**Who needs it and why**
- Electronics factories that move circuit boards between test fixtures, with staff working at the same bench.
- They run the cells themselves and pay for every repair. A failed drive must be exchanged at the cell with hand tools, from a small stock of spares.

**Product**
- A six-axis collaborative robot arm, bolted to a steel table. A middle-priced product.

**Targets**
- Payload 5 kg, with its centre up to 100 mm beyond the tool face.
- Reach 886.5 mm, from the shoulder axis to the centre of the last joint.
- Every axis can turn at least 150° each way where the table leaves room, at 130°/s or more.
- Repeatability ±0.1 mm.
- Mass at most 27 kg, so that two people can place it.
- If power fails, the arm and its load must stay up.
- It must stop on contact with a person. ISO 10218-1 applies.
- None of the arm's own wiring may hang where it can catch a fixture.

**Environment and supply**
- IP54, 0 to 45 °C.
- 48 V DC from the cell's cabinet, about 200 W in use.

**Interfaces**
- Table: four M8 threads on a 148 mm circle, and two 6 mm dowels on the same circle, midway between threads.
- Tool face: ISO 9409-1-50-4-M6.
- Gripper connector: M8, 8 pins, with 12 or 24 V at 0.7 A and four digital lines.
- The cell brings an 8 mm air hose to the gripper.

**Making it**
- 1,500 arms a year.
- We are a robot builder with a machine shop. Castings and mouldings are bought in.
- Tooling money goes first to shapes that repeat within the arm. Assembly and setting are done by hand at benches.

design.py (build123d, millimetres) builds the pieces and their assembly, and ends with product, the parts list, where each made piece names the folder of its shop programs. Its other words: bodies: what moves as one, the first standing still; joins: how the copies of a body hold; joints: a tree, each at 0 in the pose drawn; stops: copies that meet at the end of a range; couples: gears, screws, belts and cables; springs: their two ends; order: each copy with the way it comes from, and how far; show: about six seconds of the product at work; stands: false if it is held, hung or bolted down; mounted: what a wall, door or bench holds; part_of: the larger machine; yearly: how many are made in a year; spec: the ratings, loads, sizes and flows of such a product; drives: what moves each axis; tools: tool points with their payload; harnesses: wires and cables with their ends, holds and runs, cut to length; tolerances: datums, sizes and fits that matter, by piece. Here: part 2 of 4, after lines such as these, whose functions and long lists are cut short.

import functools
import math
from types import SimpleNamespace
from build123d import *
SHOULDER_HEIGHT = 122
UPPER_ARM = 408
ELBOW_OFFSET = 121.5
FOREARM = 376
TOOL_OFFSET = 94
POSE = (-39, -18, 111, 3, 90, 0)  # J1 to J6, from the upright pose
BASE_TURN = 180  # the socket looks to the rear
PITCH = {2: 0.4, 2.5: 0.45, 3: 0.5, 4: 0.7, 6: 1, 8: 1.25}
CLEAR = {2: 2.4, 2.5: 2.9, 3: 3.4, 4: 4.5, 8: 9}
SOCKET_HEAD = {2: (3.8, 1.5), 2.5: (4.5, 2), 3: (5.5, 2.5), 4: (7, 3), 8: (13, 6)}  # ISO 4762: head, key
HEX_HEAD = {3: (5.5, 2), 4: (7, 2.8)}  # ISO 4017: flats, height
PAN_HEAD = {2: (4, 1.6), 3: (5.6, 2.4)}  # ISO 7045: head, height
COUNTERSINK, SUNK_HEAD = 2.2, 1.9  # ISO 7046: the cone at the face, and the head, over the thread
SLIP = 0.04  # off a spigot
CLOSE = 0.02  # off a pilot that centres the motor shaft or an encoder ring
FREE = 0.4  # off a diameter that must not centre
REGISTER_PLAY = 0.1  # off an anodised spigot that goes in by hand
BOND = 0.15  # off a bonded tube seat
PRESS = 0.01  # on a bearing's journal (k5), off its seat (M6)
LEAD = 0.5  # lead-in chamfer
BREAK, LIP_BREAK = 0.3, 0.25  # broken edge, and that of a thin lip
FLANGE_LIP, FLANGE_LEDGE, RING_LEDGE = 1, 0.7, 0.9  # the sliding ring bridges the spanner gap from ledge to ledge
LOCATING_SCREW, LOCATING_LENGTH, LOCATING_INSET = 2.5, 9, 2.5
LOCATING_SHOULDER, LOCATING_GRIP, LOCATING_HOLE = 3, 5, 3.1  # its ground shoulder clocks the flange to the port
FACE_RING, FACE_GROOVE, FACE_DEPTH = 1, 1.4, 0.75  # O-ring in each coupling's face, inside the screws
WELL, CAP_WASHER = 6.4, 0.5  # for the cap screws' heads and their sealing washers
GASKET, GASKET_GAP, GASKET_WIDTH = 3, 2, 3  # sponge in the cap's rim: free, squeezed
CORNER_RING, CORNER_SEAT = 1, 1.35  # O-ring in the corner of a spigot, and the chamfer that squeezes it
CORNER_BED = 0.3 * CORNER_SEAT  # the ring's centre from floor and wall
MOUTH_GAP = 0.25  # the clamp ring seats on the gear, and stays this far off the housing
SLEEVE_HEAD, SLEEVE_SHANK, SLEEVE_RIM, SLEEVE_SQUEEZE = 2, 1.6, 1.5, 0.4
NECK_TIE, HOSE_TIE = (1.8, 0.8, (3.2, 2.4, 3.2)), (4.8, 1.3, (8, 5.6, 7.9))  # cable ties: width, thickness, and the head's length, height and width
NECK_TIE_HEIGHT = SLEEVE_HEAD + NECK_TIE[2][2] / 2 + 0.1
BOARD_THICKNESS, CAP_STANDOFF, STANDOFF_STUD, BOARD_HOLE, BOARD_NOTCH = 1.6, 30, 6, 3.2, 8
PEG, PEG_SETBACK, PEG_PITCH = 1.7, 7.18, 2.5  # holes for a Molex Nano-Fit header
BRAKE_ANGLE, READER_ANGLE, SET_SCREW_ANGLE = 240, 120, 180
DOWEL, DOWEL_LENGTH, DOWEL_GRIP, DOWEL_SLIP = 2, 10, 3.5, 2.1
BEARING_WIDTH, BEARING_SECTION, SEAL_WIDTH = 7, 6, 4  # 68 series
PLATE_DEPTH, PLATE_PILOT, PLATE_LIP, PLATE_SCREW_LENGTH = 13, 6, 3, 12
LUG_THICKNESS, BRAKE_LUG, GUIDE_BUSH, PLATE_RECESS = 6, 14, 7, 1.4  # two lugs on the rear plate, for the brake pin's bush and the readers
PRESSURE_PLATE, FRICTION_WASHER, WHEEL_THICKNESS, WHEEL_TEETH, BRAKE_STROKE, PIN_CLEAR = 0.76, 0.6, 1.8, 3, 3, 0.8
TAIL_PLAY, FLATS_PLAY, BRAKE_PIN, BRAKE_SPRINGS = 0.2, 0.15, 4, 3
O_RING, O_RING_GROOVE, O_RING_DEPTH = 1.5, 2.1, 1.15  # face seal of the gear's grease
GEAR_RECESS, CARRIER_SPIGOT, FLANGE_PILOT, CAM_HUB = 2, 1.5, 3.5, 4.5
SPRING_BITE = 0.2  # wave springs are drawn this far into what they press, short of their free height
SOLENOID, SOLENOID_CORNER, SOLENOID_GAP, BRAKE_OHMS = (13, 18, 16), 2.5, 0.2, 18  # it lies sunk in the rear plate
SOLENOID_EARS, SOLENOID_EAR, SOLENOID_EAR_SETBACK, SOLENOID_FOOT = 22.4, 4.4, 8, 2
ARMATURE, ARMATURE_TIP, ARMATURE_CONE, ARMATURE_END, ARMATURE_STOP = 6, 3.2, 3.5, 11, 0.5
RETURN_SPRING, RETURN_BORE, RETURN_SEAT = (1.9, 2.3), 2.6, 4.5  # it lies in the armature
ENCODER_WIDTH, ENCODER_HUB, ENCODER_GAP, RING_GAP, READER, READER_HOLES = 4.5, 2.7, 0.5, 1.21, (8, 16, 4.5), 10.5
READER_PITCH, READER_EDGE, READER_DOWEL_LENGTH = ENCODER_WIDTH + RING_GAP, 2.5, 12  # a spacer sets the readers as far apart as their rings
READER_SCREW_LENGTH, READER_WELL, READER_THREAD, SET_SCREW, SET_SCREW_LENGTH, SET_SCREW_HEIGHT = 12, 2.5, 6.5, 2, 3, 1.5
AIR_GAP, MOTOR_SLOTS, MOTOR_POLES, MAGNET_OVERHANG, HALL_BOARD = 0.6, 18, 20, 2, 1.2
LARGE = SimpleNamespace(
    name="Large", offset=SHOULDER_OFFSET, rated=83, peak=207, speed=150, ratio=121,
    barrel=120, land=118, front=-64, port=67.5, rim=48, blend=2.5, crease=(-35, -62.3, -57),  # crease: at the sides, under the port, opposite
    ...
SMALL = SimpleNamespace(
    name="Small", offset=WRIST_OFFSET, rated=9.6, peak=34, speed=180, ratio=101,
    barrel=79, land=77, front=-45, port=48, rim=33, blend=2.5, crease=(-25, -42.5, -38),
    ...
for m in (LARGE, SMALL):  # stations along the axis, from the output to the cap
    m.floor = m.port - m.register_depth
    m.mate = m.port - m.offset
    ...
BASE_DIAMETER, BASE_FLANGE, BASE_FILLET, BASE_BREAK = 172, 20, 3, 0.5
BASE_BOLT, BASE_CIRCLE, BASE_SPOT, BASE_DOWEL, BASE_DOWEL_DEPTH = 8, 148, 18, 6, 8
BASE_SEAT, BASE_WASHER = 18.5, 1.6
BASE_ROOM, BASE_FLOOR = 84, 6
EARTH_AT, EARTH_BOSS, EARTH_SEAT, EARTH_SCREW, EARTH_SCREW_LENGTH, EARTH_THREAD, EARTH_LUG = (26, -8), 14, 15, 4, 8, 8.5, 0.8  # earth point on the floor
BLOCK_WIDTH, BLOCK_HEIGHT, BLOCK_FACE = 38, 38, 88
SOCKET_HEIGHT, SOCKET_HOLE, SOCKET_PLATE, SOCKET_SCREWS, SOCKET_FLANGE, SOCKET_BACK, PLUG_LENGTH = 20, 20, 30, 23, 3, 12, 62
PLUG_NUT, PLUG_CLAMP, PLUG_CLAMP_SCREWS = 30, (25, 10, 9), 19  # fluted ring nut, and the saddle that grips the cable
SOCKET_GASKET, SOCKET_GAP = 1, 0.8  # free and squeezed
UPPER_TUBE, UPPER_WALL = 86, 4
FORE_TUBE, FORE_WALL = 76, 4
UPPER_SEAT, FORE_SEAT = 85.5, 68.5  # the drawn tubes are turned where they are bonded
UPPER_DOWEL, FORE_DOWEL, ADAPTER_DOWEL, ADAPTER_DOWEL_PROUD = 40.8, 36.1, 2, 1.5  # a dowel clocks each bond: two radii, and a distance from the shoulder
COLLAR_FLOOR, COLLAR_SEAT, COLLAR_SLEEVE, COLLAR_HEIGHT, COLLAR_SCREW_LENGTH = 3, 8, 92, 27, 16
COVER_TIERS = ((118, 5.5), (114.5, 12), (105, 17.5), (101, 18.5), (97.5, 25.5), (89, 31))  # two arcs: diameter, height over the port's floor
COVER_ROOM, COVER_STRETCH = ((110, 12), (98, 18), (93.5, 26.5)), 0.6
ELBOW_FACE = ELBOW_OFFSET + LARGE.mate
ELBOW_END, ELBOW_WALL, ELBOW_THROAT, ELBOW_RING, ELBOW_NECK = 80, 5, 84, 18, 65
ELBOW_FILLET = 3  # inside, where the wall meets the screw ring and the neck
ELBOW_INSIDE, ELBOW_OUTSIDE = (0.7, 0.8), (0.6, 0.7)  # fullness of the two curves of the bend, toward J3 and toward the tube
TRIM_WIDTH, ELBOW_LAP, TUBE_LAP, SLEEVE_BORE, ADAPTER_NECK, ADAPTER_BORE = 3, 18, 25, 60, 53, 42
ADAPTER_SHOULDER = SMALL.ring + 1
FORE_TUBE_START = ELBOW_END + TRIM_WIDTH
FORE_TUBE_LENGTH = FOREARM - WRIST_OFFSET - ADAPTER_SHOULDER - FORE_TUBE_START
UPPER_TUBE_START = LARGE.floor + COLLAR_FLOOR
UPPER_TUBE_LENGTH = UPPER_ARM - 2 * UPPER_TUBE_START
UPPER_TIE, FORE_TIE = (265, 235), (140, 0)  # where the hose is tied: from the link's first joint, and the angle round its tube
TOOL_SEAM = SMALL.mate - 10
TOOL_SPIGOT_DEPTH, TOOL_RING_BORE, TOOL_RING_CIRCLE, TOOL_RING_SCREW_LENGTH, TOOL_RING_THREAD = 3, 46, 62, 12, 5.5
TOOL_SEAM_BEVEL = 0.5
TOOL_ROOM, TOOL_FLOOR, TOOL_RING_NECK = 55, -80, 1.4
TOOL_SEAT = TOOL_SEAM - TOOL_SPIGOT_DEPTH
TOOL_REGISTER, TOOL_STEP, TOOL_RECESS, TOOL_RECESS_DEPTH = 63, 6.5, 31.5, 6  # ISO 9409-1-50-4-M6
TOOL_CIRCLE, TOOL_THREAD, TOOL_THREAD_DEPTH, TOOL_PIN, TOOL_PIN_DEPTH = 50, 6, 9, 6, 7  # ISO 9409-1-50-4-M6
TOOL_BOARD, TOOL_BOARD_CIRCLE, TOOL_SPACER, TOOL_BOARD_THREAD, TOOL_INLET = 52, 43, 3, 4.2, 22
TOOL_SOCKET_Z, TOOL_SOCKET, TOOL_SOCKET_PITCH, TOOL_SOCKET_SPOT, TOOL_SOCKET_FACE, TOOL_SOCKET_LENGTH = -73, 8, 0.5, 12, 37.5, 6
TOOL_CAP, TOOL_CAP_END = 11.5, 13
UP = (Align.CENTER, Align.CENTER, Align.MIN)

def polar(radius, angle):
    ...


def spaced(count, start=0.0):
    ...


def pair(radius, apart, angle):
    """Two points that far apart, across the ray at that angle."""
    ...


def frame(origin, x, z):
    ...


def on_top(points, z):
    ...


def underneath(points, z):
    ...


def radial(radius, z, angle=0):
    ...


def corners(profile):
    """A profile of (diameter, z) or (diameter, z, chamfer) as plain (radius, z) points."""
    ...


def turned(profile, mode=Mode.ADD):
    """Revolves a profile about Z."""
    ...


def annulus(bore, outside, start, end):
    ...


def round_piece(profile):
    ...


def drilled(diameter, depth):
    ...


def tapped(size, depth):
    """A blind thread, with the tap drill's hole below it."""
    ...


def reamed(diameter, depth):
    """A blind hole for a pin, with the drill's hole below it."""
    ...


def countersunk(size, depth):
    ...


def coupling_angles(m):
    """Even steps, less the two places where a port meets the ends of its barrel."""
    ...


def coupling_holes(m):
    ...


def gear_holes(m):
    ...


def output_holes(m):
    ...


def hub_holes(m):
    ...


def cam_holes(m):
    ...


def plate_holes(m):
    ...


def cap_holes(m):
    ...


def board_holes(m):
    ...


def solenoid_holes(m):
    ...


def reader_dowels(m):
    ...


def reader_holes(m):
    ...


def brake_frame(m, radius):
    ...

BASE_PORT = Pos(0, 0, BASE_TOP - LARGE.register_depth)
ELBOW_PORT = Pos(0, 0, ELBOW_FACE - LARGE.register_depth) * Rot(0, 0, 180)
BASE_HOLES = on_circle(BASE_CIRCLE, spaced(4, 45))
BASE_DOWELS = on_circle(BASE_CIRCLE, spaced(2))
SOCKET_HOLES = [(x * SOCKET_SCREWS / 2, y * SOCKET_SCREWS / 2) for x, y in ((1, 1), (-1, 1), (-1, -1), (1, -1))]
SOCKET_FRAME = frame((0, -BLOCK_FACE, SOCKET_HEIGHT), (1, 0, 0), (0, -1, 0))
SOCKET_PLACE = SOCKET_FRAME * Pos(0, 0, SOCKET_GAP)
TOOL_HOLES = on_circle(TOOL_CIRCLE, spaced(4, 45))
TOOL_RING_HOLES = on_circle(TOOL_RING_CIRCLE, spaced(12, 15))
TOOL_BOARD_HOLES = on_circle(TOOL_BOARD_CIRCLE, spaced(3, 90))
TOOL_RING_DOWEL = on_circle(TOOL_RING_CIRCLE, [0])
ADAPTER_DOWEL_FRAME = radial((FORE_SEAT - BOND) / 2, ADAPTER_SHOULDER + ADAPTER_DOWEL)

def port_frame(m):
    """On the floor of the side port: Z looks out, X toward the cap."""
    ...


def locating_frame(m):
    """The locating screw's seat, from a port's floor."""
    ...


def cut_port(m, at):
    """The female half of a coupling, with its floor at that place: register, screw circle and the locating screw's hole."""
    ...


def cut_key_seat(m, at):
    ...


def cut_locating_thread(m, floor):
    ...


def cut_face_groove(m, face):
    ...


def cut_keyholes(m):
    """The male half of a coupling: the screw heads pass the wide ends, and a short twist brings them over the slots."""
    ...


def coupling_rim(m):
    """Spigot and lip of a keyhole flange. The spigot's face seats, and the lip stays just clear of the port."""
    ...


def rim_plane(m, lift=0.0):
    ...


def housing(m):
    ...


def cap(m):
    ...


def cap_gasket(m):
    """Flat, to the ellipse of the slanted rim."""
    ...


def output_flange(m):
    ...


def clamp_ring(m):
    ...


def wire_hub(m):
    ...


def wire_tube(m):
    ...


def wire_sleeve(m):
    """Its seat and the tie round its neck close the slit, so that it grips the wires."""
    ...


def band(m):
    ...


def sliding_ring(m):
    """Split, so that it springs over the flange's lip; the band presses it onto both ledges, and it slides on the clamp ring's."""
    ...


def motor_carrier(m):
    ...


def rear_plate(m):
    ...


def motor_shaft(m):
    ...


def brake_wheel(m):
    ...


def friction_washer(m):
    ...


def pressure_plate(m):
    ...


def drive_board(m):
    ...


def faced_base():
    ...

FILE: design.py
def base_outlines(blank):
    """Of the three milled faces: foot, top and socket block."""
    return [blank.faces().filter_by(axis).sort_by(axis)[end].outer_wire() for axis, end in ((Axis.Z, 0), (Axis.Z, -1), (Axis.Y, 0))]


def make_base():
    with BuildPart() as base:
        add(faced_base())
        chamfer([edge for outline in base_outlines(base) for edge in outline.edges()], BASE_BREAK)
        cut_port(LARGE, BASE_PORT)
        with Locations(*on_top(BASE_HOLES, BASE_FLANGE)):
            drilled(BASE_SPOT, BASE_FLANGE - BASE_SEAT)
            drilled(CLEAR[BASE_BOLT], BASE_FLANGE)
        with Locations(*underneath(BASE_DOWELS, 0)):
            reamed(BASE_DOWEL, BASE_DOWEL_DEPTH)
        with Locations((*EARTH_AT, EARTH_SEAT)):
            tapped(EARTH_SCREW, EARTH_THREAD)
        with Locations(SOCKET_FRAME):
            drilled(SOCKET_HOLE, BLOCK_FACE - BASE_ROOM / 2 + 5)
            with Locations(*SOCKET_HOLES):
                tapped(3, 6)
    return base.part


# ================================================================ upper arm and forearm
def collar_profile():
    spigot, bore = LARGE.register - REGISTER_PLAY, UPPER_TUBE - 2 * UPPER_WALL - 2
    return [(bore, 0, LEAD), (spigot, 0, LEAD), (spigot, COLLAR_SEAT, LEAD), (COLLAR_SLEEVE, COLLAR_SEAT), (COLLAR_SLEEVE, COLLAR_HEIGHT, 1.5),
            (UPPER_SEAT, COLLAR_HEIGHT, LEAD), (UPPER_SEAT, COLLAR_FLOOR), (bore, COLLAR_FLOOR)]


def make_collar():
    with BuildPart() as collar:
        turned(collar_profile())
        with Locations(*underneath(coupling_holes(LARGE), 0)):
            drilled(CLEAR[LARGE.screw], COLLAR_SEAT)
        with Locations((UPPER_DOWEL, 0, COLLAR_FLOOR)):
            drilled(DOWEL, COLLAR_FLOOR)
        cut_locating_thread(LARGE, 0)
        cut_face_groove(LARGE, 0)
    return collar.part


def cover_outside():
    points = corners(COVER_TIERS)
    with BuildPart() as outside:
        with BuildSketch(Plane.XZ):
            with BuildLine():
                ThreePointArc(*points[:3])
                Line(*points[2:4])
                ThreePointArc(*points[3:])
                Polyline(points[-1], (0, points[-1][1]), (0, points[0][1]), points[0])
            make_face()
        revolve(axis=Axis.Z)
    return outside.part


def cover_room():
    foot, top = COVER_TIERS[0][1], COVER_TIERS[-1][1]
    rim, neck = LARGE.register - COVER_STRETCH, UPPER_TUBE - COVER_STRETCH
    return round_piece([(0, foot), (rim, foot), (rim, COLLAR_SEAT), *COVER_ROOM, (neck, top - 1.5), (neck, top), (0, top)])


def make_collar_cover():
    """Hides the collar's screws; it grips the collar's rim and the tube."""
    with BuildPart() as cover:
        add(cover_outside())
        add(cover_room(), mode=Mode.SUBTRACT)
    return cover.part


def upper_tube_profile():
    bore, seat, lap, end = UPPER_TUBE - 2 * UPPER_WALL, UPPER_SEAT - BOND, COLLAR_HEIGHT - COLLAR_FLOOR + 1, UPPER_TUBE_LENGTH
    return [(bore, 0, BREAK), (seat, 0, BREAK), (seat, lap), (UPPER_TUBE, lap + 1), (UPPER_TUBE, end - lap - 1), (seat, end - lap), (seat, end, BREAK), (bore, end, BREAK)]


UPPER_TUBE_HOLES = [*underneath([(-UPPER_DOWEL, 0)], 0), *on_top([(-UPPER_DOWEL, 0)], UPPER_TUBE_LENGTH)]
UPPER_TUBE_HOLE_DEPTH, FORE_HOLE_DEPTH = DOWEL_LENGTH - COLLAR_FLOOR + 1, DOWEL_GRIP + 1
FORE_NOTCH_END, FORE_NOTCH_DEPTH = FORE_SEAT / 2 + ADAPTER_DOWEL_PROUD, ADAPTER_DOWEL + DOWEL / 2 + 0.5


def make_upper_arm_tube():
    with BuildPart() as tube:
        turned(upper_tube_profile())
        with Locations(*UPPER_TUBE_HOLES):
            drilled(DOWEL_SLIP, UPPER_TUBE_HOLE_DEPTH)
    return tube.part


def forearm_tube_profile():
    bore, lap, end = FORE_TUBE - 2 * FORE_WALL, TUBE_LAP + 1, FORE_TUBE_LENGTH
    return [(FORE_SEAT, 0, BREAK), (FORE_TUBE, 0, BREAK), (FORE_TUBE, end, BREAK), (FORE_SEAT, end, BREAK), (FORE_SEAT, end - lap), (bore, end - lap - 1), (bore, lap + 1), (FORE_SEAT, lap)]


def make_forearm_tube():
    with BuildPart() as tube:
        turned(forearm_tube_profile())
        with Locations(*underneath([(FORE_DOWEL, 0)], 0)):
            drilled(DOWEL_SLIP, FORE_HOLE_DEPTH)
        with BuildSketch(Plane.XY.offset(FORE_TUBE_LENGTH)):
            SlotCenterPoint((FORE_SEAT / 2, 0), (FORE_NOTCH_END, 0), DOWEL_SLIP)
        extrude(amount=FORE_NOTCH_DEPTH, dir=(0, 0, -1), mode=Mode.SUBTRACT)
    return tube.part


def elbow_body(wall=0.0):
    """The bend from J3's output to the forearm tube: round sections between its inside and its outside curve. With a wall, the room in it."""
    curves = []
    for side, (down, along) in ((1, ELBOW_INSIDE), (-1, ELBOW_OUTSIDE)):
        start, end = Vector(side * (LARGE.land / 2 - wall), 0, ELBOW_FACE), Vector(ELBOW_END, 0, side * (FORE_TUBE / 2 - wall))
        corner = Vector(start.X, 0, end.Z)
        curves.append([start, start + (corner - start) * down, end + (corner - end) * along, end])
    half_circle = lambda p, q, side: [p, p + Vector(0, side * (p - q).length, 0), q + Vector(0, side * (p - q).length, 0), q]
    halves = [Face.make_bezier_surface([half_circle(p, q, side) for p, q in zip(*curves)], [[1, 1 / 3, 1 / 3, 1]] * 4) for side in (1, -1)]
    ends = [Face(Wire([half.edges().sort_by(axis)[-1] for half in halves])) for axis in (Axis.Z, Axis.X)]
    return Solid(Shell(halves + ends))


def elbow_room():
    """The sand core, without its prints: it leaves a ring for the screw circle, and a neck with stock for the sleeve's whole seat."""
    end, depth = radial(ELBOW_END, 0), ELBOW_LAP + 2
    with BuildPart() as room:
        add(elbow_body(ELBOW_WALL))
        split(bisect_by=Plane.XY.offset(ELBOW_FACE - ELBOW_RING), keep=Keep.BOTTOM)
        split(bisect_by=Plane.YZ.offset(ELBOW_END - depth), keep=Keep.BOTTOM)
        fillet(room.faces().filter_by(GeomType.PLANE).edges(), ELBOW_FILLET)
        with Locations((0, 0, ELBOW_FACE - ELBOW_RING - 1)):
            Cylinder(ELBOW_THROAT / 2, ELBOW_RING + 2, align=UP)
        add(end * round_piece([(0, 0), (ELBOW_NECK, 0), (ELBOW_NECK, -depth - 5, 4), (0, -depth - 5)]))
    return room.part


ELBOW_DOWEL = radial(ELBOW_END, 0) * Pos(FORE_DOWEL, 0)


def make_elbow():
    seat = [(0, 1), (FORE_SEAT + 2 + 2 * BREAK, 1), (FORE_SEAT, -BREAK), (FORE_SEAT, -ELBOW_LAP - 0.5), (0, -ELBOW_LAP - 0.5)]
    with BuildPart() as elbow:
        add(elbow_body())
        add(radial(ELBOW_END, 0) * round_piece(seat), mode=Mode.SUBTRACT)
        add(elbow_room(), mode=Mode.SUBTRACT)
        cut_port(LARGE, ELBOW_PORT)
        with Locations(ELBOW_DOWEL):
            drilled(DOWEL_SLIP, FORE_HOLE_DEPTH)
    return elbow.part


def forearm_sleeve_profile():
    seat, end = FORE_SEAT - BOND, TRIM_WIDTH + TUBE_LAP
    return [(SLEEVE_BORE, -ELBOW_LAP, LEAD), (seat, -ELBOW_LAP, LEAD), (seat, 0), (FORE_TUBE, 0), (FORE_TUBE, TRIM_WIDTH), (seat, TRIM_WIDTH), (seat, end, LEAD), (SLEEVE_BORE, end, LEAD)]


def make_forearm_sleeve():
    with BuildPart() as sleeve:
        turned(forearm_sleeve_profile())
        with Locations((FORE_DOWEL, 0, TRIM_WIDTH)):
            drilled(DOWEL, TRIM_WIDTH)
    return sleeve.part


def wrist_adapter_profile():
    m, seat, end = SMALL, FORE_SEAT - BOND, ADAPTER_SHOULDER + TUBE_LAP
    return [(ADAPTER_BORE, m.face, LEAD), *coupling_rim(m)[:3], (m.land, ADAPTER_SHOULDER, LIP_BREAK), (seat, ADAPTER_SHOULDER), (seat, end, LEAD),
            (SLEEVE_BORE, end, LEAD), (SLEEVE_BORE, m.ring + 6), (ADAPTER_BORE, m.ring + 6, LEAD)]


def make_wrist_adapter():
    with BuildPart() as adapter:
        turned(wrist_adapter_profile())
        turned(annulus(ADAPTER_NECK, SMALL.land + 1, SMALL.back, SMALL.ring - RING_LEDGE), Mode.SUBTRACT)  # spanner gap
        turned(annulus(SMALL.ledge, SMALL.land + 1, SMALL.lip, SMALL.ring), Mode.SUBTRACT)
        chamfer(adapter.edges(Select.NEW).filter_by(GeomType.CIRCLE).group_by(SortBy.RADIUS)[-1], LIP_BREAK)
        cut_keyholes(SMALL)
        with Locations(ADAPTER_DOWEL_FRAME):
            reamed(DOWEL, DOWEL_LENGTH - ADAPTER_DOWEL_PROUD)
    return adapter.part


# ================================================================ tool end
def tool_ring_profile():
    m, spigot, neck, foot = SMALL, SMALL.register - REGISTER_PLAY, TOOL_ROOM - 2 * REGISTER_PLAY, TOOL_SEAT - TOOL_RING_NECK
    return [(TOOL_RING_BORE, foot, LEAD), (neck, foot, BREAK), (neck, TOOL_SEAT), (spigot, TOOL_SEAT, LEAD), (spigot, TOOL_SEAM + 0.15), (m.land, TOOL_SEAM + 0.15, TOOL_SEAM_BEVEL),
            (m.land, m.mate, BREAK), (m.register, m.mate, LEAD), (m.register, m.face), (TOOL_RING_BORE, m.face, LEAD)]


def make_tool_ring():
    m = SMALL
    with BuildPart() as ring:
        turned(tool_ring_profile())
        with Locations(*on_top(coupling_holes(m), m.face)):
            drilled(m.screw, 10)
        with Locations(*on_top(TOOL_RING_HOLES, m.face)):
            countersunk(2, 10)
        with Locations(Pos(0, 0, m.face) * locating_frame(m)):
            drilled(LOCATING_HOLE, 4)
        with Locations(*underneath(TOOL_RING_DOWEL, TOOL_SEAT)):
            drilled(DOWEL_SLIP, DOWEL_GRIP + 1)
        cut_key_seat(m, Pos(0, 0, m.face))
    return ring.part


def tool_flange_profile():
    face, seat = -TOOL_OFFSET, TOOL_SEAT
    return [(0, face + TOOL_RECESS_DEPTH), (TOOL_RECESS, face + TOOL_RECESS_DEPTH), (TOOL_RECESS, face, LEAD), (TOOL_REGISTER, face, LEAD), (TOOL_REGISTER, face + TOOL_STEP),
            (SMALL.land, face + TOOL_STEP, 1.5), (SMALL.land, TOOL_SEAM, TOOL_SEAM_BEVEL), (SMALL.register, TOOL_SEAM, BREAK), (SMALL.register, seat),
            (TOOL_ROOM, seat, CORNER_SEAT - REGISTER_PLAY), (TOOL_ROOM, TOOL_FLOOR), (0, TOOL_FLOOR)]


def make_tool_flange():
    with BuildPart() as flange:
        turned(tool_flange_profile())
        with Locations(*underneath(TOOL_HOLES, -TOOL_OFFSET)):
            tapped(TOOL_THREAD, TOOL_THREAD_DEPTH)
        with Locations(*underneath([(TOOL_CIRCLE / 2, 0)], -TOOL_OFFSET)):
            reamed(TOOL_PIN, TOOL_PIN_DEPTH)
        with Locations(*on_top(TOOL_RING_DOWEL, TOOL_SEAT)):
            reamed(DOWEL, DOWEL_LENGTH - DOWEL_GRIP)
        with Locations(*on_top(TOOL_RING_HOLES, TOOL_SEAT)):
            tapped(2, TOOL_RING_THREAD)
        with Locations(*on_top(TOOL_BOARD_HOLES, TOOL_FLOOR)):
            tapped(2, TOOL_BOARD_THREAD)
        with Locations(radial(SMALL.land / 2, TOOL_SOCKET_Z, 180)):
            drilled(TOOL_SOCKET_SPOT, SMALL.land / 2 - TOOL_SOCKET_FACE)
            drilled(TOOL_SOCKET, (SMALL.land - TOOL_ROOM) / 2 + 1)
    return flange.part


def make_tool_board():
    with BuildPart() as board:
        with BuildSketch():
            Circle(TOOL_BOARD / 2)
            with Locations(*TOOL_BOARD_HOLES):
                Circle(1.1, mode=Mode.SUBTRACT)
            with Locations(*pair(TOOL_INLET - PEG_SETBACK, PEG_PITCH, 0)):
                Circle(PEG / 2, mode=Mode.SUBTRACT)
        extrude(amount=BOARD_THICKNESS)
    return board.part


# ================================================================ bought units
def flexspline(m):
    """The reducer's fixed part: the hat-shaped flexspline on the outer ring of the crossed roller bearing."""
    brim = m.gear_back - GEAR_RECESS
    with BuildPart() as fixed:
        turned([(m.output + 0.6, m.gear_front), (m.gear, m.gear_front, BREAK), (m.gear, m.gear_back, LEAD), (m.gear_pilot, m.gear_back, BREAK), (m.gear_pilot, brim), (m.spline - 0.6, brim),
                (m.spline - 0.6, m.cam), (m.spline + 0.4, m.cam), (m.spline + 0.4, brim - 1), (m.output + 0.6, brim - 1)])
        with Locations(*on_top(gear_holes(m), m.gear_back)):
            drilled(CLEAR[m.screw], m.gear_length)
    return fixed.part


def circular_spline(m):
    """The reducer's output: the circular spline on the inner ring of the crossed roller bearing."""
    with BuildPart() as output:
        turned([(d, z, LEAD) for d, z in annulus(m.spline + 1, m.output, m.out, m.gear_back - GEAR_RECESS - 1.3)])
        with Locations(*underneath(output_holes(m), m.out)):
            drilled(m.screw, 8)
    return output.part


def wave_generator(m):
    """The inner seal runs on its hub, round the heads of its screws."""
    end, hub = m.cam + m.spline / 4, m.cam - CAM_HUB
    with BuildPart() as cam:
        turned([(m.shaft_bore, m.cam), (m.cam_hub - 2.5, m.cam), (m.cam_hub - 2.5, hub), (m.cam_hub, hub, 0.8), (m.cam_hub, m.cam), (m.spline - 1.2, m.cam, LEAD), (m.spline - 1.2, end, LEAD),
                (m.track, end, LEAD), (m.track, m.nose), (m.shaft_bore, m.nose)])
        with Locations(*on_top(cam_holes(m), m.nose)):
            drilled(CLEAR[m.cam_screw], m.nose - m.cam)
    return cam.part


def stator(m):
    with BuildPart() as stack:
        turned(annulus(m.stator_bore, m.stator, 0, m.stack))
        with PolarLocations(m.stator_bore / 2, MOTOR_SLOTS):
            Box(2.4, 1.2, m.stack, align=UP, mode=Mode.SUBTRACT)  # slot mouths
    return stack.part


def windings(m):
    outer, inner = m.stator - 2 * m.stator_rim, m.stator_bore + 2.6
    with BuildPart() as coils:
        for root, end in ((0, -m.winding), (m.stack, m.stack + m.winding)):
            turned([(inner, root), (outer, root), (outer, end, 1), (inner, end, 1)])
            with Locations((0, 0, end)):
                with PolarLocations((outer + inner) / 4, MOTOR_SLOTS, start_angle=180 / MOTOR_SLOTS):
                    Box((outer - inner) / 2 + 2, 1, 1.5 * m.winding, mode=Mode.SUBTRACT)  # between the coils
    return coils.part


def hall_board(m):
    with BuildPart() as board:
        turned(annulus(m.stator_bore + 1, m.stator - 3, m.stack + m.winding, m.stack + m.winding + HALL_BOARD))
        split(bisect_by=Plane.YZ.offset(-m.stator / 4), keep=Keep.BOTTOM)
    return board.part


def rotor(m):
    outer = m.stator_bore - 2 * AIR_GAP
    with BuildPart() as ring:
        turned(annulus(m.rotor_bore, outer, -MAGNET_OVERHANG, m.stack + MAGNET_OVERHANG))
        with PolarLocations(outer / 2, MOTOR_POLES):
            Box((outer - m.rotor_bore) / 2, 0.5, 3 * m.stack, mode=Mode.SUBTRACT)  # between the magnets
    return ring.part


def ball_track(diameter, section, width):
    middle, depth = width / 2, section / 10
    return [(diameter, middle - 2 * depth), (diameter - 2 * depth, middle - depth), (diameter - 2 * depth, middle + depth), (diameter, middle + 2 * depth)]


def bearing_inner_ring(bore, outside, width):
    section = (outside - bore) / 2
    race = bore + 2 * round(0.32 * section, 1)
    return round_piece([(bore, 0, section / 20), (race, 0), *ball_track(race, section, width), (race, width), (bore, width, section / 20)])


def bearing_outer_ring(bore, outside, width):
    """With the balls and the shields, which stand back from the faces."""
    section = (outside - bore) / 2
    ring = 2 * round(0.32 * section, 1)
    shield, race = bore + ring + 0.1, outside - ring
    return round_piece([(shield, 0.3), (race, 0.3), (race, 0), (outside, 0, section / 20), (outside, width, section / 20), (race, width), (race, width - 0.3),
                        (shield, width - 0.3), *ball_track(shield, section, width)[::-1]])


def lip_seal(shaft, outside):
    """Its open side looks up."""
    return round_piece([(shaft + 1, 0), (outside, 0, BREAK), (outside, SEAL_WIDTH, BREAK), (outside - 2, SEAL_WIDTH), (outside - 2, 1.2), (shaft + 2.6, 1.2), (shaft + 2, SEAL_WIDTH - 0.5), (shaft, SEAL_WIDTH - 0.5), (shaft, SEAL_WIDTH - 1.3)])


def o_ring(mean, cord):
    with BuildPart() as ring:
        Torus(mean / 2, cord / 2)
    return ring.part


def wave_spring(bore, outside, strip, fitted):
    """Three waves."""
    rise = lambda a: (fitted + SPRING_BITE - strip) * (1 - math.cos(math.radians(3 * a))) / 2
    rims = [Edge.make_spline([Vector(*polar(d / 2, a), rise(a)) for a in spaced(24)], periodic=True, parameters=list(range(25))) for d in (bore, outside)]
    return Solid.extrude(Face.make_surface_from_curves(*rims), (0, 0, strip))


def shim_ring(bore, outside, thickness):
    return round_piece(annulus(bore + SLIP, outside, 0, thickness))


def circlip(groove, thickness, width, lug):
    inner = groove / 2
    with BuildPart() as ring:
        with BuildSketch():
            with Locations((0, 0.2 * width)):
                Circle(inner + 0.8 * width)
            Rectangle(3 * lug, inner + lug, align=(Align.CENTER, Align.MAX))
            Circle(inner + lug - 0.1, mode=Mode.INTERSECT)
            Circle(inner, mode=Mode.SUBTRACT)
            Rectangle(lug, 2 * groove, align=(Align.CENTER, Align.MAX), mode=Mode.SUBTRACT)
            with Locations(*[(side * lug, -math.sqrt((inner + lug / 2) ** 2 - lug**2)) for side in (-1, 1)]):
                Circle(0.85, mode=Mode.SUBTRACT)
        extrude(amount=thickness)
    return ring.part


def snap_ring(bore, outside, thickness, gap):
    with BuildPart() as ring:
        turned(annulus(bore, outside, 0, thickness))
        Box(outside, gap, thickness, align=(Align.MIN, Align.CENTER, Align.MIN), mode=Mode.SUBTRACT)
    return ring.part


def bore_snap_ring(m):
    groove, thickness, width = m.bore_ring
    return snap_ring(groove - 2 * width, groove, thickness, 3 * width)


def shaft_snap_ring(m):
    groove, thickness, width = m.shaft_ring
    return snap_ring(groove, groove + 2 * width, thickness, width)


def make_guide_bush():
    bore, outside = BRAKE_PIN + SLIP, GUIDE_BUSH + 2 * PRESS
    return round_piece([(d, z, BREAK) for d, z in annulus(bore, outside, 0, LUG_THICKNESS)])


def make_brake_solenoid():
    """Along Z from its front face, with a coned pole; its ears lie on the rear plate, toward +X."""
    (length, width, height), bore = SOLENOID, ARMATURE + 0.2
    with BuildPart() as body:
        Box(height, width, length, align=UP)
        fillet(body.edges().filter_by(Axis.X), SOLENOID_CORNER)
        with BuildSketch(Plane.YZ.offset(LARGE.pin_z - LARGE.plate_top)):
            with Locations((0, SOLENOID_EAR_SETBACK)):
                SlotCenterToCenter(SOLENOID_EARS, SOLENOID_EAR)
                with GridLocations(SOLENOID_EARS, 0, 2, 1):
                    Circle(CLEAR[2] / 2, mode=Mode.SUBTRACT)
        extrude(amount=-SOLENOID_FOOT)
        turned([(0, 0), (BRAKE_PIN + FREE, 0), (BRAKE_PIN + FREE, ARMATURE_STOP), (bore, ARMATURE_STOP), (bore, ARMATURE_END - ARMATURE_CONE),
                (ARMATURE_TIP + 0.2, ARMATURE_END), (0, ARMATURE_END)], Mode.SUBTRACT)
    return body.part


def make_brake_plunger():
    """Drawn pulled in, as it is while the arm has power. The wheel's blow goes into the guide bush."""
    tip, shoulder = -SOLENOID_GAP - LUG_THICKNESS, ARMATURE_STOP + BRAKE_STROKE
    return round_piece([(0, tip), (BRAKE_PIN, tip, BREAK), (BRAKE_PIN, shoulder), (ARMATURE, shoulder), (ARMATURE, ARMATURE_END - ARMATURE_CONE), (ARMATURE_TIP, ARMATURE_END),
                        (RETURN_BORE, ARMATURE_END), (RETURN_BORE, RETURN_SEAT), (0, RETURN_SEAT)])


def set_screw_frame(seat):
    return radial(seat / 2 + SET_SCREW_LENGTH, SET_SCREW_HEIGHT, SET_SCREW_ANGLE)


def encoder_ring(m, bore):
    """A hub with a set screw, and above it the magnet rim."""
    hub = m.encoder - 1
    with BuildPart() as ring:
        turned([(bore, 0), (hub, 0, BREAK), (hub, ENCODER_HUB), (m.encoder, ENCODER_HUB), (m.encoder, ENCODER_WIDTH), (bore, ENCODER_WIDTH)])
        with Locations(radial(hub / 2, SET_SCREW_HEIGHT, SET_SCREW_ANGLE)):
            drilled(SET_SCREW, (hub - bore) / 2 + 1)
    return ring.part


def encoder_reader(m):
    with BuildPart() as reader:
        with Locations((m.reader_radius, 0, 0)):
            Box(m.reader_back - m.reader_radius, READER[1], READER[2], align=(Align.MIN, Align.CENTER, Align.MIN))
        fillet(reader.edges().filter_by(Axis.Z), 1)
        with Locations(*on_top(pair(m.post_radius, READER_HOLES, 0), READER[2])):
            drilled(DOWEL + SLIP, READER[2])
        with Locations((m.post_radius, 0, READER[2])):
            drilled(4.1, READER_WELL)
            drilled(CLEAR[2], READER[2])
    return reader.part


def socket_outline():
    with BuildSketch() as outline:
        RectangleRounded(SOCKET_PLATE, SOCKET_PLATE, 3)
        with Locations(*SOCKET_HOLES):
            Circle(CLEAR[3] / 2, mode=Mode.SUBTRACT)
    return outline.sketch


def make_socket_gasket():
    with BuildPart() as gasket:
        extrude(socket_outline(), -SOCKET_GASKET)
        drilled(SOCKET_HOLE, SOCKET_GASKET)
    return gasket.part


def make_base_socket():
    with BuildPart() as socket:
        extrude(socket_outline(), SOCKET_FLANGE)
        turned([(0, -SOCKET_BACK), (SOCKET_HOLE - 0.4, -SOCKET_BACK, LEAD), (SOCKET_HOLE - 0.4, 1), (22, 1), (22, 15, LEAD), (16, 15), (16, 5), (0, 5)])
    return socket.part


def make_base_plug():
    width, thickness, length = PLUG_CLAMP
    clamp = PLUG_LENGTH - 4 - length / 2
    with BuildPart() as plug:
        turned([(0, 5), (15.8, 5), (15.8, 15), (22, 15), (22, 7), (PLUG_NUT, 7, LEAD), (PLUG_NUT, 22, 1), (22, 22), (18, 42), (20, 44), (20, PLUG_LENGTH - 4, 1), (12, PLUG_LENGTH - 4),
                (12, PLUG_LENGTH, LEAD), (0, PLUG_LENGTH)])
        with PolarLocations(PLUG_NUT / 2 + 1.2, 12):
            Cylinder(2, 44, mode=Mode.SUBTRACT)  # flutes
        with BuildSketch(Plane.XY.offset(clamp)):
            RectangleRounded(thickness, width, 2)
        extrude(amount=length / 2, both=True)
        with Locations(*[Pos(0, side * PLUG_CLAMP_SCREWS / 2) * radial(thickness / 2 - 1, clamp) for side in (-1, 1)]):
            Cylinder(2.6, 3.2, align=UP)  # heads of the saddle's screws
    return plug.part


def make_tool_socket():
    return round_piece([(0, -TOOL_SOCKET_LENGTH), (TOOL_SOCKET, -TOOL_SOCKET_LENGTH, BREAK), (TOOL_SOCKET, 0), (10, 0), (10, 2), (TOOL_SOCKET, 2), (TOOL_SOCKET, 9, BREAK), (5.5, 9), (5.5, 3), (0, 3)])


def make_tool_socket_cap():
    with BuildPart() as cover:
        turned([(TOOL_SOCKET, 2), (TOOL_CAP, 2, BREAK), (TOOL_CAP, TOOL_CAP_END, 0.8), (0, TOOL_CAP_END), (0, 9.5), (TOOL_SOCKET, 9.5)])
        with PolarLocations(TOOL_CAP / 2, 24):
            Box(0.5, 0.5, 30, rotation=(0, 0, 45), mode=Mode.SUBTRACT)
        for z in (3.5 + 1.5 * k for k in range(6)):  # the knurl's points stand in straight rows
            turned([(TOOL_CAP - 0.6, z), (TOOL_CAP + 0.2, z - 0.4), (TOOL_CAP + 0.2, z + 0.4)], Mode.SUBTRACT)
    return cover.part


def cable_tie(tie, diameter, hose=0):
    """Drawn shut round that diameter, and round a hose that lies on it at +X; the head is at -X, with the tail cut off."""
    width, thickness, (length, height, across) = tie
    with BuildPart() as strap:
        with BuildSketch():
            for grown, mode in ((thickness, Mode.ADD), (0, Mode.SUBTRACT)):
                Circle(diameter / 2 + grown, mode=mode)
                if hose:
                    centre, angle = (diameter + hose) / 2, math.degrees(math.acos((diameter - hose) / (diameter + hose)))
                    (x, y), (u, v) = polar(diameter / 2 + grown, angle), polar(hose / 2 + grown, angle)
                    Polygon((x, -y), (centre + u, -v), (centre + u, v), (x, y), align=None, mode=mode)
                    with Locations((centre, 0)):
                        Circle(hose / 2 + grown, mode=mode)
        extrude(amount=width / 2, both=True)
        with BuildSketch(Plane.YZ.offset(-diameter / 2)):
            RectangleRounded(length, across, length / 5)
        extrude(amount=-height)
    return strap.part

# ================================================================ standard parts
def shank(size, length):
    return [(size, -length, 0.12 * size), (0, -length)]


def cut_key_socket(key, top, depth):
    with BuildSketch(Plane.XY.offset(top)) as hexagon:
        RegularPolygon(key / 2, 6, major_radius=False)
    extrude(hexagon.sketch, -depth, mode=Mode.SUBTRACT)


@functools.cache
def socket_screw(size, length):
    head, key = SOCKET_HEAD[size]
    with BuildPart() as screw:
        turned([(0, size), (head, size, 0.1 * size), (head, 0), (size, 0), *shank(size, length)])
        cut_key_socket(key, size, 0.55 * size)
    return screw.part


def coupling_screw(m):
    """Hexagon head, with its captive washer."""
    (flats, height), (washer, thickness) = HEX_HEAD[m.screw], m.washer
    with BuildPart() as screw:
        with BuildSketch(Plane.XY.offset(thickness)):
            RegularPolygon(flats / 2, 6, major_radius=False)
        extrude(amount=height)
        turned([(0, thickness), (washer, thickness), (washer, 0), (m.screw, 0), *shank(m.screw, m.screw_length - thickness)])
    return screw.part


def make_locating_screw():
    (head, key), size, shoulder = SOCKET_HEAD[LOCATING_SCREW], LOCATING_SCREW, LOCATING_SHOULDER - CLOSE
    with BuildPart() as screw:
        turned([(0, size), (head, size, 0.1 * size), (head, 0), (shoulder, 0), (shoulder, -LOCATING_GRIP, 0.2), (size, -LOCATING_GRIP), *shank(size, LOCATING_LENGTH)])
        cut_key_socket(key, size, 0.55 * size)
    return screw.part


def make_set_screw():
    with BuildPart() as screw:
        turned([(0, 0), (SET_SCREW, 0), *shank(SET_SCREW, SET_SCREW_LENGTH)])
        cut_key_socket(0.9, 0, 1.2)
    return screw.part


def dowel(length):
    return round_piece([(0, 0), (DOWEL, 0, 0.2), (DOWEL, length, 0.2), (0, length)])


def cut_cross_recess(size, top):
    for plane in (Plane.XZ, Plane.YZ):
        with BuildSketch(plane) as wing:
            Polygon((-0.5 * size, top), (-0.2 * size, top - 0.5 * size), (0.2 * size, top - 0.5 * size), (0.5 * size, top), align=None)
        extrude(wing.sketch, 0.12 * size, both=True, mode=Mode.SUBTRACT)


def countersunk_screw(size, length):
    with BuildPart() as screw:
        turned([(0, 0), (SUNK_HEAD * size, 0), (SUNK_HEAD * size, (SUNK_HEAD - COUNTERSINK) * size / 2), (size, (1 - COUNTERSINK) * size / 2), *shank(size, length)])
        cut_cross_recess(size, 0)
    return screw.part


def pan_screw(size, length):
    head, height = PAN_HEAD[size]
    with BuildPart() as screw:
        turned([(0, height), (head, height), (head, 0), (size, 0), *shank(size, length)])
        fillet(screw.edges().filter_by(GeomType.CIRCLE).sort_by(Axis.Z)[-1], height / 2)
        cut_cross_recess(size, height)
    return screw.part


def standoff(length):
    with BuildPart() as post:
        with BuildSketch():
            RegularPolygon(2.5, 6, major_radius=False)
        extrude(amount=length)
        turned([(0, 0), (3, 0), *shank(3, STANDOFF_STUD)])
        with Locations((0, 0, length)):
            drilled(3, 8)
    return post.part


# ================================================================ the made pieces of the two modules
def make_large_housing():
    return housing(LARGE)


def make_small_housing():
    return housing(SMALL)


def make_large_cap():
    return cap(LARGE)


def make_small_cap():
    return cap(SMALL)


def make_large_cap_gasket():
    return cap_gasket(LARGE)


def make_small_cap_gasket():
    return cap_gasket(SMALL)


def make_large_output_flange():
    return output_flange(LARGE)


def make_small_output_flange():
    return output_flange(SMALL)


def make_large_clamp_ring():
    return clamp_ring(LARGE)


def make_small_clamp_ring():
    return clamp_ring(SMALL)


def make_large_wire_hub():
    return wire_hub(LARGE)


def make_small_wire_hub():
    return wire_hub(SMALL)


def make_large_wire_tube():
    return wire_tube(LARGE)


def make_small_wire_tube():
    return wire_tube(SMALL)


def make_large_wire_sleeve():
    return wire_sleeve(LARGE)


def make_small_wire_sleeve():
    return wire_sleeve(SMALL)


def make_large_band():
    return band(LARGE)


def make_small_band():
    return band(SMALL)


def make_large_sliding_ring():
    return sliding_ring(LARGE)


def make_small_sliding_ring():
    return sliding_ring(SMALL)


def make_large_motor_carrier():
    return motor_carrier(LARGE)


def make_small_motor_carrier():
    return motor_carrier(SMALL)


def make_large_rear_plate():
    return rear_plate(LARGE)


def make_small_rear_plate():
    return rear_plate(SMALL)


def make_large_motor_shaft():
    return motor_shaft(LARGE)


def make_small_motor_shaft():
    return motor_shaft(SMALL)


def make_large_brake_wheel():
    return brake_wheel(LARGE)


def make_small_brake_wheel():
    return brake_wheel(SMALL)


def make_large_friction_washer():
    return friction_washer(LARGE)


def make_small_friction_washer():
    return friction_washer(SMALL)


def make_large_pressure_plate():
    return pressure_plate(LARGE)


def make_small_pressure_plate():
    return pressure_plate(SMALL)


def make_large_drive_board():
    return drive_board(LARGE)


def make_small_drive_board():
    return drive_board(SMALL)


# ================================================================ the chain of joints
def coupled(m):
    """From a module to the output of the one that is coupled to its port."""
    return frame((m.offset, 0, 0), (0, 0, 1), (1, 0, 0))


SIZES = {1: LARGE, 2: LARGE, 3: LARGE, 4: SMALL, 5: SMALL, 6: SMALL}
TURN = {j: Rot(0, 0, POSE[j - 1]) for j in SIZES}
BASE = Rot(0, 0, BASE_TURN)
CASE, OUTPUT = {}, {}  # where each module's housing and output stand
OUTPUT[1] = BASE * Pos(0, 0, SHOULDER_HEIGHT)
CASE[1] = OUTPUT[1] * TURN[1]
OUTPUT[2] = CASE[1] * coupled(LARGE)
CASE[2] = OUTPUT[2] * TURN[2]
CASE[3] = CASE[2] * Pos(UPPER_ARM, 0, 0) * Rot(0, 0, 180)
OUTPUT[3] = CASE[3] * TURN[3]
ELBOW = OUTPUT[3] * Pos(0, 0, -ELBOW_OFFSET) * Rot(0, 0, 180)
CASE[4] = ELBOW * frame((FOREARM, 0, 0), (-1, 0, 0), (0, 0, -1))
ADAPTER = CASE[4] * coupled(SMALL)
OUTPUT[4] = CASE[4] * TURN[4]
CASE[5] = OUTPUT[4] * coupled(SMALL).inverse()
OUTPUT[5] = CASE[5] * TURN[5]
CASE[6] = OUTPUT[5] * coupled(SMALL).inverse()
OUTPUT[6] = CASE[6] * TURN[6]

LINKS = ("base", "shoulder", "upper arm", "forearm", "wrist 1", "wrist 2", "tool")
CASE_LINK = {j: LINKS[j if j < 3 else j - 1] for j in SIZES}  # J1 and J2 stand on their outputs
OUTPUT_LINK = {j: LINKS[j - 1 if j < 3 else j] for j in SIZES}
COUPLINGS = {**{f"coupling {j}": (SIZES[j], OUTPUT[j], OUTPUT_LINK[j]) for j in SIZES}, "forearm coupling": (SMALL, ADAPTER, "forearm")}

COPIES = {}  # piece: its copies, each with its place, its body and its sub-assembly


def place(unit, body, at, pieces):
    for piece, places in pieces.items():
        for p in places:
            COPIES.setdefault(piece, []).append(SimpleNamespace(name=f"{piece}-{len(COPIES[piece]) + 1}", at=at * p, body=body, unit=unit))


def level(*heights):
    return [Pos(0, 0, z) for z in heights]


def solenoid_frame(m):
    return brake_frame(m, m.brake_radius)


def tie_frame(link, along, angle):
    """On a link's tube, with X toward the hose."""
    return link * frame((along, 0, 0), (0, *polar(1, angle)), (1, 0, 0))


for j, m in SIZES.items():
    size, bearings = m.name, level(m.front_bearing, m.rear_bearing)
    board_sleeve, hub_sleeve = Pos(0, 0, m.board_z + BOARD_THICKNESS), underneath([(0, 0)], m.face + SLEEVE_HEAD)[0]
    place(j, CASE_LINK[j], CASE[j], {
        **{f"{size} {piece}": level(0) for piece in ("housing", "cap", "clamp ring", "motor carrier", "rear plate", "flexspline")},
        **{f"{size} {piece}": level(m.stack_front) for piece in ("stator", "windings", "Hall sensors")},
        f"{size} cap gasket": [rim_plane(m).offset(GASKET_GAP - GASKET).location],
        f"{size} bearing outer ring": bearings,
        f"{size} shaft seal": underneath([(0, 0)], m.seal_front + SEAL_WIDTH),
        f"{size} output seal": level(m.gear_front - SEAL_WIDTH - 0.3),
        f"{size} O-ring": level(m.gear_back + O_RING_DEPTH / 2),
        f"{size} mouth O-ring": level(m.front - MOUTH_GAP + CORNER_BED),
        f"{size} bearing wave spring": level(m.preload_floor - SPRING_BITE),
        f"{size} bore snap ring": level(m.rear_bearing - m.bore_ring[1]),
        f"{size} gear screw, thread lock": underneath(gear_holes(m), m.ring + m.screw + BREAK),
        f"{size} plate screw, thread lock": on_top(plate_holes(m), m.plate_top),
        f"{size} motor encoder reader": [Rot(0, 0, READER_ANGLE) * Pos(0, 0, m.lug_top)],
        "Reader spacer": [Rot(0, 0, READER_ANGLE) * Pos(m.post_radius, 0, m.lug_top + READER[2])],
        f"{size} output encoder reader": [Rot(0, 0, READER_ANGLE) * Pos(0, 0, m.lug_top + READER_PITCH)],
        f"{size} drive board": level(m.board_z),
        f"{size} wire sleeve": [board_sleeve],
        f"{size} sleeve tie": [board_sleeve * Pos(0, 0, NECK_TIE_HEIGHT)],
        "Brake guide bush": [brake_frame(m, m.lug_inside)],
        "Brake solenoid": [solenoid_frame(m)],
        "Brake return spring": [solenoid_frame(m) * Pos(0, 0, RETURN_SEAT)],
        "Solenoid screw, thread lock": on_top(solenoid_holes(m), m.plate_top + SOLENOID_FOOT),
        "Reader dowel": on_top(reader_dowels(m), m.lug_top - DOWEL_GRIP),
        "Reader screw, thread lock": on_top(reader_holes(m), m.lug_top + READER_PITCH + READER[2] - READER_WELL),
        "Tie post, thread lock": on_top([m.tie_post], m.plate_top),
        f"{size} board standoff, thread lock": on_top(board_holes(m), m.plate_top),
        "Board screw, thread lock": on_top(board_holes(m), m.board_z + BOARD_THICKNESS),
        "Cap standoff, thread lock": on_top(cap_holes(m), m.plate_top),
        "Cap sealing washer": on_top(cap_holes(m), m.cap_seat + m.cap_wall),
        "Cap screw, nylon patch": on_top(cap_holes(m), m.cap_seat + m.cap_wall + CAP_WASHER)})
    place(j, f"J{j} brake pin", CASE[j], {"Brake plunger": [solenoid_frame(m)]})
    place(j, f"J{j} brake wheel", CASE[j], {f"{size} brake wheel": level(m.wheel_front)})
    place(j, f"J{j} rotor", CASE[j], {
        f"{size} motor shaft": level(0),
        f"{size} wave generator": level(0),
        f"{size} rotor": level(m.stack_front),
        f"{size} bearing inner ring": bearings,
        f"{size} cam screw, thread lock": underneath(cam_holes(m), m.cam),
        f"{size} pressure plate": level(m.brake_seat, m.wheel_back + FRICTION_WASHER),
        f"{size} friction washer": level(m.wheel_front - FRICTION_WASHER, m.wheel_back),
        f"{size} shaft snap ring": level(m.plate_lip),
        f"{size} brake wave spring": level(*(m.wave_seat - SPRING_BITE + k * m.wave[2] for k in range(BRAKE_SPRINGS))),
        f"{size} brake shim": level(m.shim_seat),
        f"{size} circlip": level(m.clip),
        f"{size} motor encoder ring": level(m.motor_ring),
        f"{size} tube bearing outer ring": level(m.tail_bearing),
        "Encoder set screw, thread lock": [Pos(0, 0, m.motor_ring) * set_screw_frame(m.flats)]})
    place(j, OUTPUT_LINK[j], OUTPUT[j], {
        **{f"{size} {piece}": level(0) for piece in ("circular spline", "output flange", "wire hub", "wire tube")},
        f"{size} output screw, thread lock": underneath(output_holes(m), m.face + m.screw + BREAK),
        f"{size} wire sleeve": [hub_sleeve],
        f"{size} sleeve tie": [hub_sleeve * Pos(0, 0, NECK_TIE_HEIGHT)],
        f"{size} inner seal": level(m.hub_end),
        f"{size} tube bearing inner ring": level(m.tail_bearing),
        f"{size} output encoder ring": [OUTPUT[j].inverse() * CASE[j] * Pos(0, 0, m.output_ring)],
        "Encoder set screw, thread lock": [OUTPUT[j].inverse() * CASE[j] * Pos(0, 0, m.output_ring) * set_screw_frame(m.ring_seat - CLOSE)],
        "Hub screw, thread lock": underneath(hub_holes(m), m.face)})

for unit, (m, at, link) in COUPLINGS.items():
    place(unit, link, at, {
        f"{m.name} coupling screw, thread lock": [Rot(0, 0, a) * Pos(m.circle / 2, 0, m.back) * Rot(0, 0, 30) for a in coupling_angles(m)],
        f"{m.name} register O-ring": level(m.face + FACE_DEPTH / 2),
        f"{m.name} sliding ring": level(m.lip),
        f"{m.name} band": level(m.lip),
        "Locating screw, thread lock": [Pos(0, 0, m.face) * locating_frame(m)]})

place("base", "base", BASE, {
    "Base": level(0),
    "Base bolt": on_top(BASE_HOLES, BASE_SEAT + BASE_WASHER),
    "Base washer": on_top(BASE_HOLES, BASE_SEAT),
    "Earth screw": on_top([EARTH_AT], EARTH_SEAT + EARTH_LUG),
    "Socket gasket": [SOCKET_PLACE],
    "Base socket": [SOCKET_PLACE],
    "Base plug": [SOCKET_PLACE],
    "Socket screw": [SOCKET_PLACE * p for p in on_top(SOCKET_HOLES, SOCKET_FLANGE)]})
for j in (2, 3):
    place(f"collar {j}", "upper arm", CASE[j] * port_frame(LARGE), {
        "Collar": level(0),
        "Collar cover": level(0),
        "Large register O-ring": level(FACE_DEPTH / 2),
        "Dowel": on_top([(UPPER_DOWEL, 0)], BREAK),
        "Collar screw, thread lock": on_top(coupling_holes(LARGE), COLLAR_SEAT),
        "Locating screw, thread lock": [locating_frame(LARGE)]})
place("upper arm", "upper arm", CASE[2], {"Upper arm tube": [radial(UPPER_TUBE_START, 0)]})
place("forearm", "forearm", ELBOW, {"Elbow": level(0), "Forearm sleeve": [radial(ELBOW_END, 0)], "Forearm tube": [radial(FORE_TUBE_START, 0)],
                                    "Dowel": [ELBOW_DOWEL * Pos(0, 0, -DOWEL_GRIP)]})
place("forearm", "forearm", ADAPTER, {"Wrist adapter": level(0), "Dowel": [ADAPTER_DOWEL_FRAME * Pos(0, 0, ADAPTER_DOWEL_PROUD - DOWEL_LENGTH)]})
HOSE_TIES = {"Upper arm hose tie": ("upper arm", tie_frame(CASE[2], *UPPER_TIE), UPPER_TUBE), "Forearm hose tie": ("forearm", tie_frame(ELBOW, *FORE_TIE), FORE_TUBE)}
for piece, (link, at, _) in HOSE_TIES.items():
    place(link, link, at, {piece: level(0)})
place("tool end", "tool", OUTPUT[6], {
    "Tool ring": level(0),
    "Tool flange": level(0),
    "Tool O-ring": level(TOOL_SEAT - CORNER_BED),
    "Dowel": on_top(TOOL_RING_DOWEL, TOOL_SEAT + DOWEL_GRIP - DOWEL_LENGTH),
    "Tool ring screw, thread lock": on_top(TOOL_RING_HOLES, SMALL.face),
    "Tool board": level(TOOL_FLOOR + TOOL_SPACER),
    "Tool board spacer": on_top(TOOL_BOARD_HOLES, TOOL_FLOOR),
    "Tool board screw, thread lock": on_top(TOOL_BOARD_HOLES, TOOL_FLOOR + TOOL_SPACER + BOARD_THICKNESS),
    "Tool socket": [radial(TOOL_SOCKET_FACE, TOOL_SOCKET_Z, 180)],
    "Tool socket cap": [radial(TOOL_SOCKET_FACE, TOOL_SOCKET_Z, 180)]})


def copies(piece, shape):
    return [c.at * shape for c in COPIES[piece]]


def named(unit, *pieces):
    """The names of these pieces' copies in one sub-assembly; a piece is named without its size and its lock."""
    return [c.name for p in pieces for name, each in COPIES.items() if name.split(",")[0] in (p, f"Large {p}", f"Small {p}") for c in each if c.unit == unit]


def one(unit, piece):
    return named(unit, piece)[0]


def point(at, x=0.0, y=0.0, z=0.0):
    return [round(v, 4) for v in (at * Pos(x, y, z)).position]


def way(at, x=0.0, y=0.0, z=0.0):
    return [round(v, 7) for v in ((at * Pos(x, y, z)).position - at.position).normalized()]


# ================================================================ parts list
ORANGE, BLACK_ANODISED = "#f08714 paint", "black anodised aluminium"
WROUGHT, STRONG = "aluminium 6061-T6", "aluminium 7075-T6"


def made(piece, material, finish, **words):
    return {piece: {"folder": piece.lower().replace(" ", "_"), "material": material, "finish": finish, **words}}


def bought(name, material, finish, grams, **words):
    return {"bought": name, "material": material, "finish": finish, "grams": grams, **words}


def standard(norm, size, length, finish="blackened steel"):
    return {"bought": f"{norm} M{size}x{length}", "finish": finish}


def thread(size, x, y, start, end, male=False, pitch=None):
    return {"male": male, "d": size, "pitch": pitch or PITCH[size], "from": [x, y, start], "to": [x, y, end]}


def sizes(numbers):
    return " x ".join(f"{v:g}" for v in numbers)


def module_pieces(m):
    size, by_size = m.name, lambda large, small: large if m is LARGE else small
    gear = f"strain wave reducer, hollow hat unit {by_size(25, 14)} with crossed roller bearing, high torque, {m.ratio - 1} to 1, {m.rated} N m"
    motor = f"frameless torque motor {m.stator} x {m.stack}, bore {m.rotor_bore}, {by_size(2.4, 0.42)} N m, Hall sensors, 48 V, 3800 rpm"
    fast = f"magnetic encoder ring and reader {m.encoder}, bore {m.tail} with set screw hub, incremental"
    slow = f"magnetic encoder ring and reader {m.encoder}, bore {m.ring_seat} with set screw hub, absolute 18 bit"
    hub = lambda bore: [{**thread(SET_SCREW, 0, 0, 0, 0), **{end: point(radial(d / 2, SET_SCREW_HEIGHT, SET_SCREW_ANGLE)) for end, d in (("from", m.encoder - 1), ("to", bore))}}]
    steady = f"thin section ball bearing {by_size(6702, 679)}-2Z, {sizes(m.tube_bearing)}, radial"
    bearing = lambda grams: by_size(bought("thin section ball bearing 6806, 30 x 42 x 7, radial", "bearing steel", "bright steel", grams), {"bought": "BEARING 6804"})
    return {
        **made(f"{size} housing", "aluminium A380", ORANGE),
        **made(f"{size} cap", "PC-ABS", "black plastic"),
        **made(f"{size} cap gasket", "foam", "black foam"),  # closed-cell EPDM sponge with an adhesive back
        **made(f"{size} output flange", STRONG, BLACK_ANODISED),
        **made(f"{size} clamp ring", WROUGHT, BLACK_ANODISED),
        **made(f"{size} wire hub", WROUGHT, "aluminium"),
        **made(f"{size} wire tube", WROUGHT, "aluminium"),
        **made(f"{size} wire sleeve", "silicone", "black rubber"),
        **made(f"{size} band", "rubber NBR", "black rubber"),
        **made(f"{size} sliding ring", "acetal (POM)", "black plastic", flexible=True),
        **made(f"{size} motor carrier", WROUGHT, "aluminium"),
        **made(f"{size} rear plate", WROUGHT, "aluminium"),
        **made(f"{size} motor shaft", "steel C45", "bright steel"),
        **made(f"{size} brake wheel", "steel C45", "blackened steel"),
        **made(f"{size} friction washer", "phenolic laminate", "dark brown plastic"),  # dry brake facing of aramid and mineral fibre in phenolic resin
        **made(f"{size} pressure plate", "spring steel", "bright steel"),
        **made(f"{size} drive board", "FR4", "green plastic"),
        f"{size} flexspline": bought(gear, "alloy steel", "grey steel", by_size(660, 235)),
        f"{size} circular spline": bought(gear, "bearing steel", "bright steel", by_size(470, 140), threads=[thread(m.screw, x, y, m.out, m.out + 8) for x, y in output_holes(m)]),
        f"{size} wave generator": bought(gear, "alloy steel", "bright steel", by_size(230, 40)),
        f"{size} stator": bought(motor, "laminated silicon steel", "steel", by_size(291, 69)),
        f"{size} windings": bought(motor, "copper, potted", "copper", by_size(170, 43)),
        f"{size} Hall sensors": bought(motor, "glass-epoxy board", "green plastic", by_size(2, 1)),
        f"{size} rotor": bought(motor, "steel ring with neodymium magnets", "nickel", by_size(191, 49)),
        f"{size} bearing inner ring": bearing(9),
        f"{size} bearing outer ring": bearing(17),
        f"{size} shaft seal": bought(f"rotary shaft seal {m.track} x {m.shaft_seal} x {SEAL_WIDTH}, nbr", "rubber NBR", "black rubber", by_size(2, 1)),
        f"{size} inner seal": bought(f"rotary shaft seal {m.cam_hub} x {m.inner_seal} x {SEAL_WIDTH}, nbr", "rubber NBR", "black rubber", by_size(2, 1)),
        f"{size} output seal": bought(f"rotary shaft seal {m.output} x {m.output_seal} x {SEAL_WIDTH}, nbr", "rubber NBR", "black rubber", by_size(6, 3)),
        f"{size} O-ring": bought(f"nitrile O-ring {m.gear_ring - O_RING} x {O_RING}", "rubber NBR", "black rubber", by_size(0.6, 0.3)),
        f"{size} mouth O-ring": bought(f"nitrile O-ring {m.register - CORNER_RING} x {CORNER_RING}", "rubber NBR", "black rubber", by_size(0.3, 0.2)),
        f"{size} register O-ring": bought(f"nitrile O-ring {m.face_ring - FACE_RING} x {FACE_RING}", "rubber NBR", "black rubber", by_size(0.3, 0.2)),
        f"{size} bearing wave spring": bought(f"wave spring washer {sizes(m.preload)}, {m.preload_free} free, {m.preload_force} N at {m.preload_fitted}", "spring steel", "steel", by_size(1.6, 0.7), flexible=True),
        f"{size} brake wave spring": bought(f"wave spring washer {sizes(m.wave)}, {m.wave_free} free, {m.wave_force} N at {m.wave_fitted}", "spring steel", "steel", by_size(1, 0.25), flexible=True),
        f"{size} brake shim": bought(f"shim ring {sizes(m.shim)}, steel, DIN 988", "steel strip, cold rolled", "steel", by_size(1.85, 1.77)),
        f"{size} sleeve tie": bought(f"cable tie {NECK_TIE[0]} x 71, nylon, 36 N", "pa66", "natural white nylon", 0.1, flexible=True),
        f"{size} bore snap ring": bought(f"flat snap ring for bores SB {m.bearing} x {m.bore_ring[1]}, groove {m.bore_ring[0]}", "spring steel", "blackened spring steel", by_size(3.2, 1.5), flexible=True),
        f"{size} shaft snap ring": bought(f"flat snap ring for shafts SW {m.journal} x {m.shaft_ring[1]}, groove {m.shaft_ring[0]}", "spring steel", "blackened spring steel", by_size(2.6, 1.1), flexible=True),
        f"{size} circlip": bought(f"shaft circlip DIN 471 {m.tail} x {m.circlip[1]}, groove {m.circlip[0]} x {m.circlip[1] + 0.1:.1f}", "spring steel", "blackened spring steel", by_size(1.8, 0.7), flexible=True),
        f"{size} tube bearing inner ring": bought(steady, "bearing steel", "bright steel", by_size(1.2, 0.7)),
        f"{size} tube bearing outer ring": bought(steady, "bearing steel", "bright steel", by_size(2.2, 1.3)),
        f"{size} motor encoder ring": bought(fast, "steel with a magnet rim", "dark grey steel", by_size(17, 7), threads=hub(m.tail)),
        f"{size} motor encoder reader": bought(fast, "potted electronics", "black plastic", 2),
        f"{size} output encoder ring": bought(slow, "steel with a magnet rim", "dark grey steel", by_size(27, 12), threads=hub(m.ring_seat)),
        f"{size} output encoder reader": bought(slow, "potted electronics", "black plastic", 2),
        f"{size} board standoff, thread lock": standoff_entry(m.standoff),
        f"{size} gear screw, thread lock": standard("ISO4762", m.screw, m.gear_screw_length),
        f"{size} output screw, thread lock": standard("ISO4762", m.screw, m.output_screw_length),
        f"{size} cam screw, thread lock": standard("ISO4762", m.cam_screw, 8),
        f"{size} plate screw, thread lock": standard("ISO4762", m.plate_screw, PLATE_SCREW_LENGTH),
        f"{size} coupling screw, thread lock": bought(f"hexagon screw M{m.screw} x {m.screw_length} with captive washer, ISO 10644, 8.8", "steel", "black zinc steel", by_size(2.7, 1.3),
                                                      threads=[thread(m.screw, 0, 0, 0, m.washer[1] - m.screw_length, True)])}


def standoff_entry(length):
    return bought(f"hexagon standoff M3 x {length}, male-female", "brass", "nickel", round(0.16 * length, 1), threads=[thread(3, 0, 0, 0, -STANDOFF_STUD, True), thread(3, 0, 0, length, length - 8)])
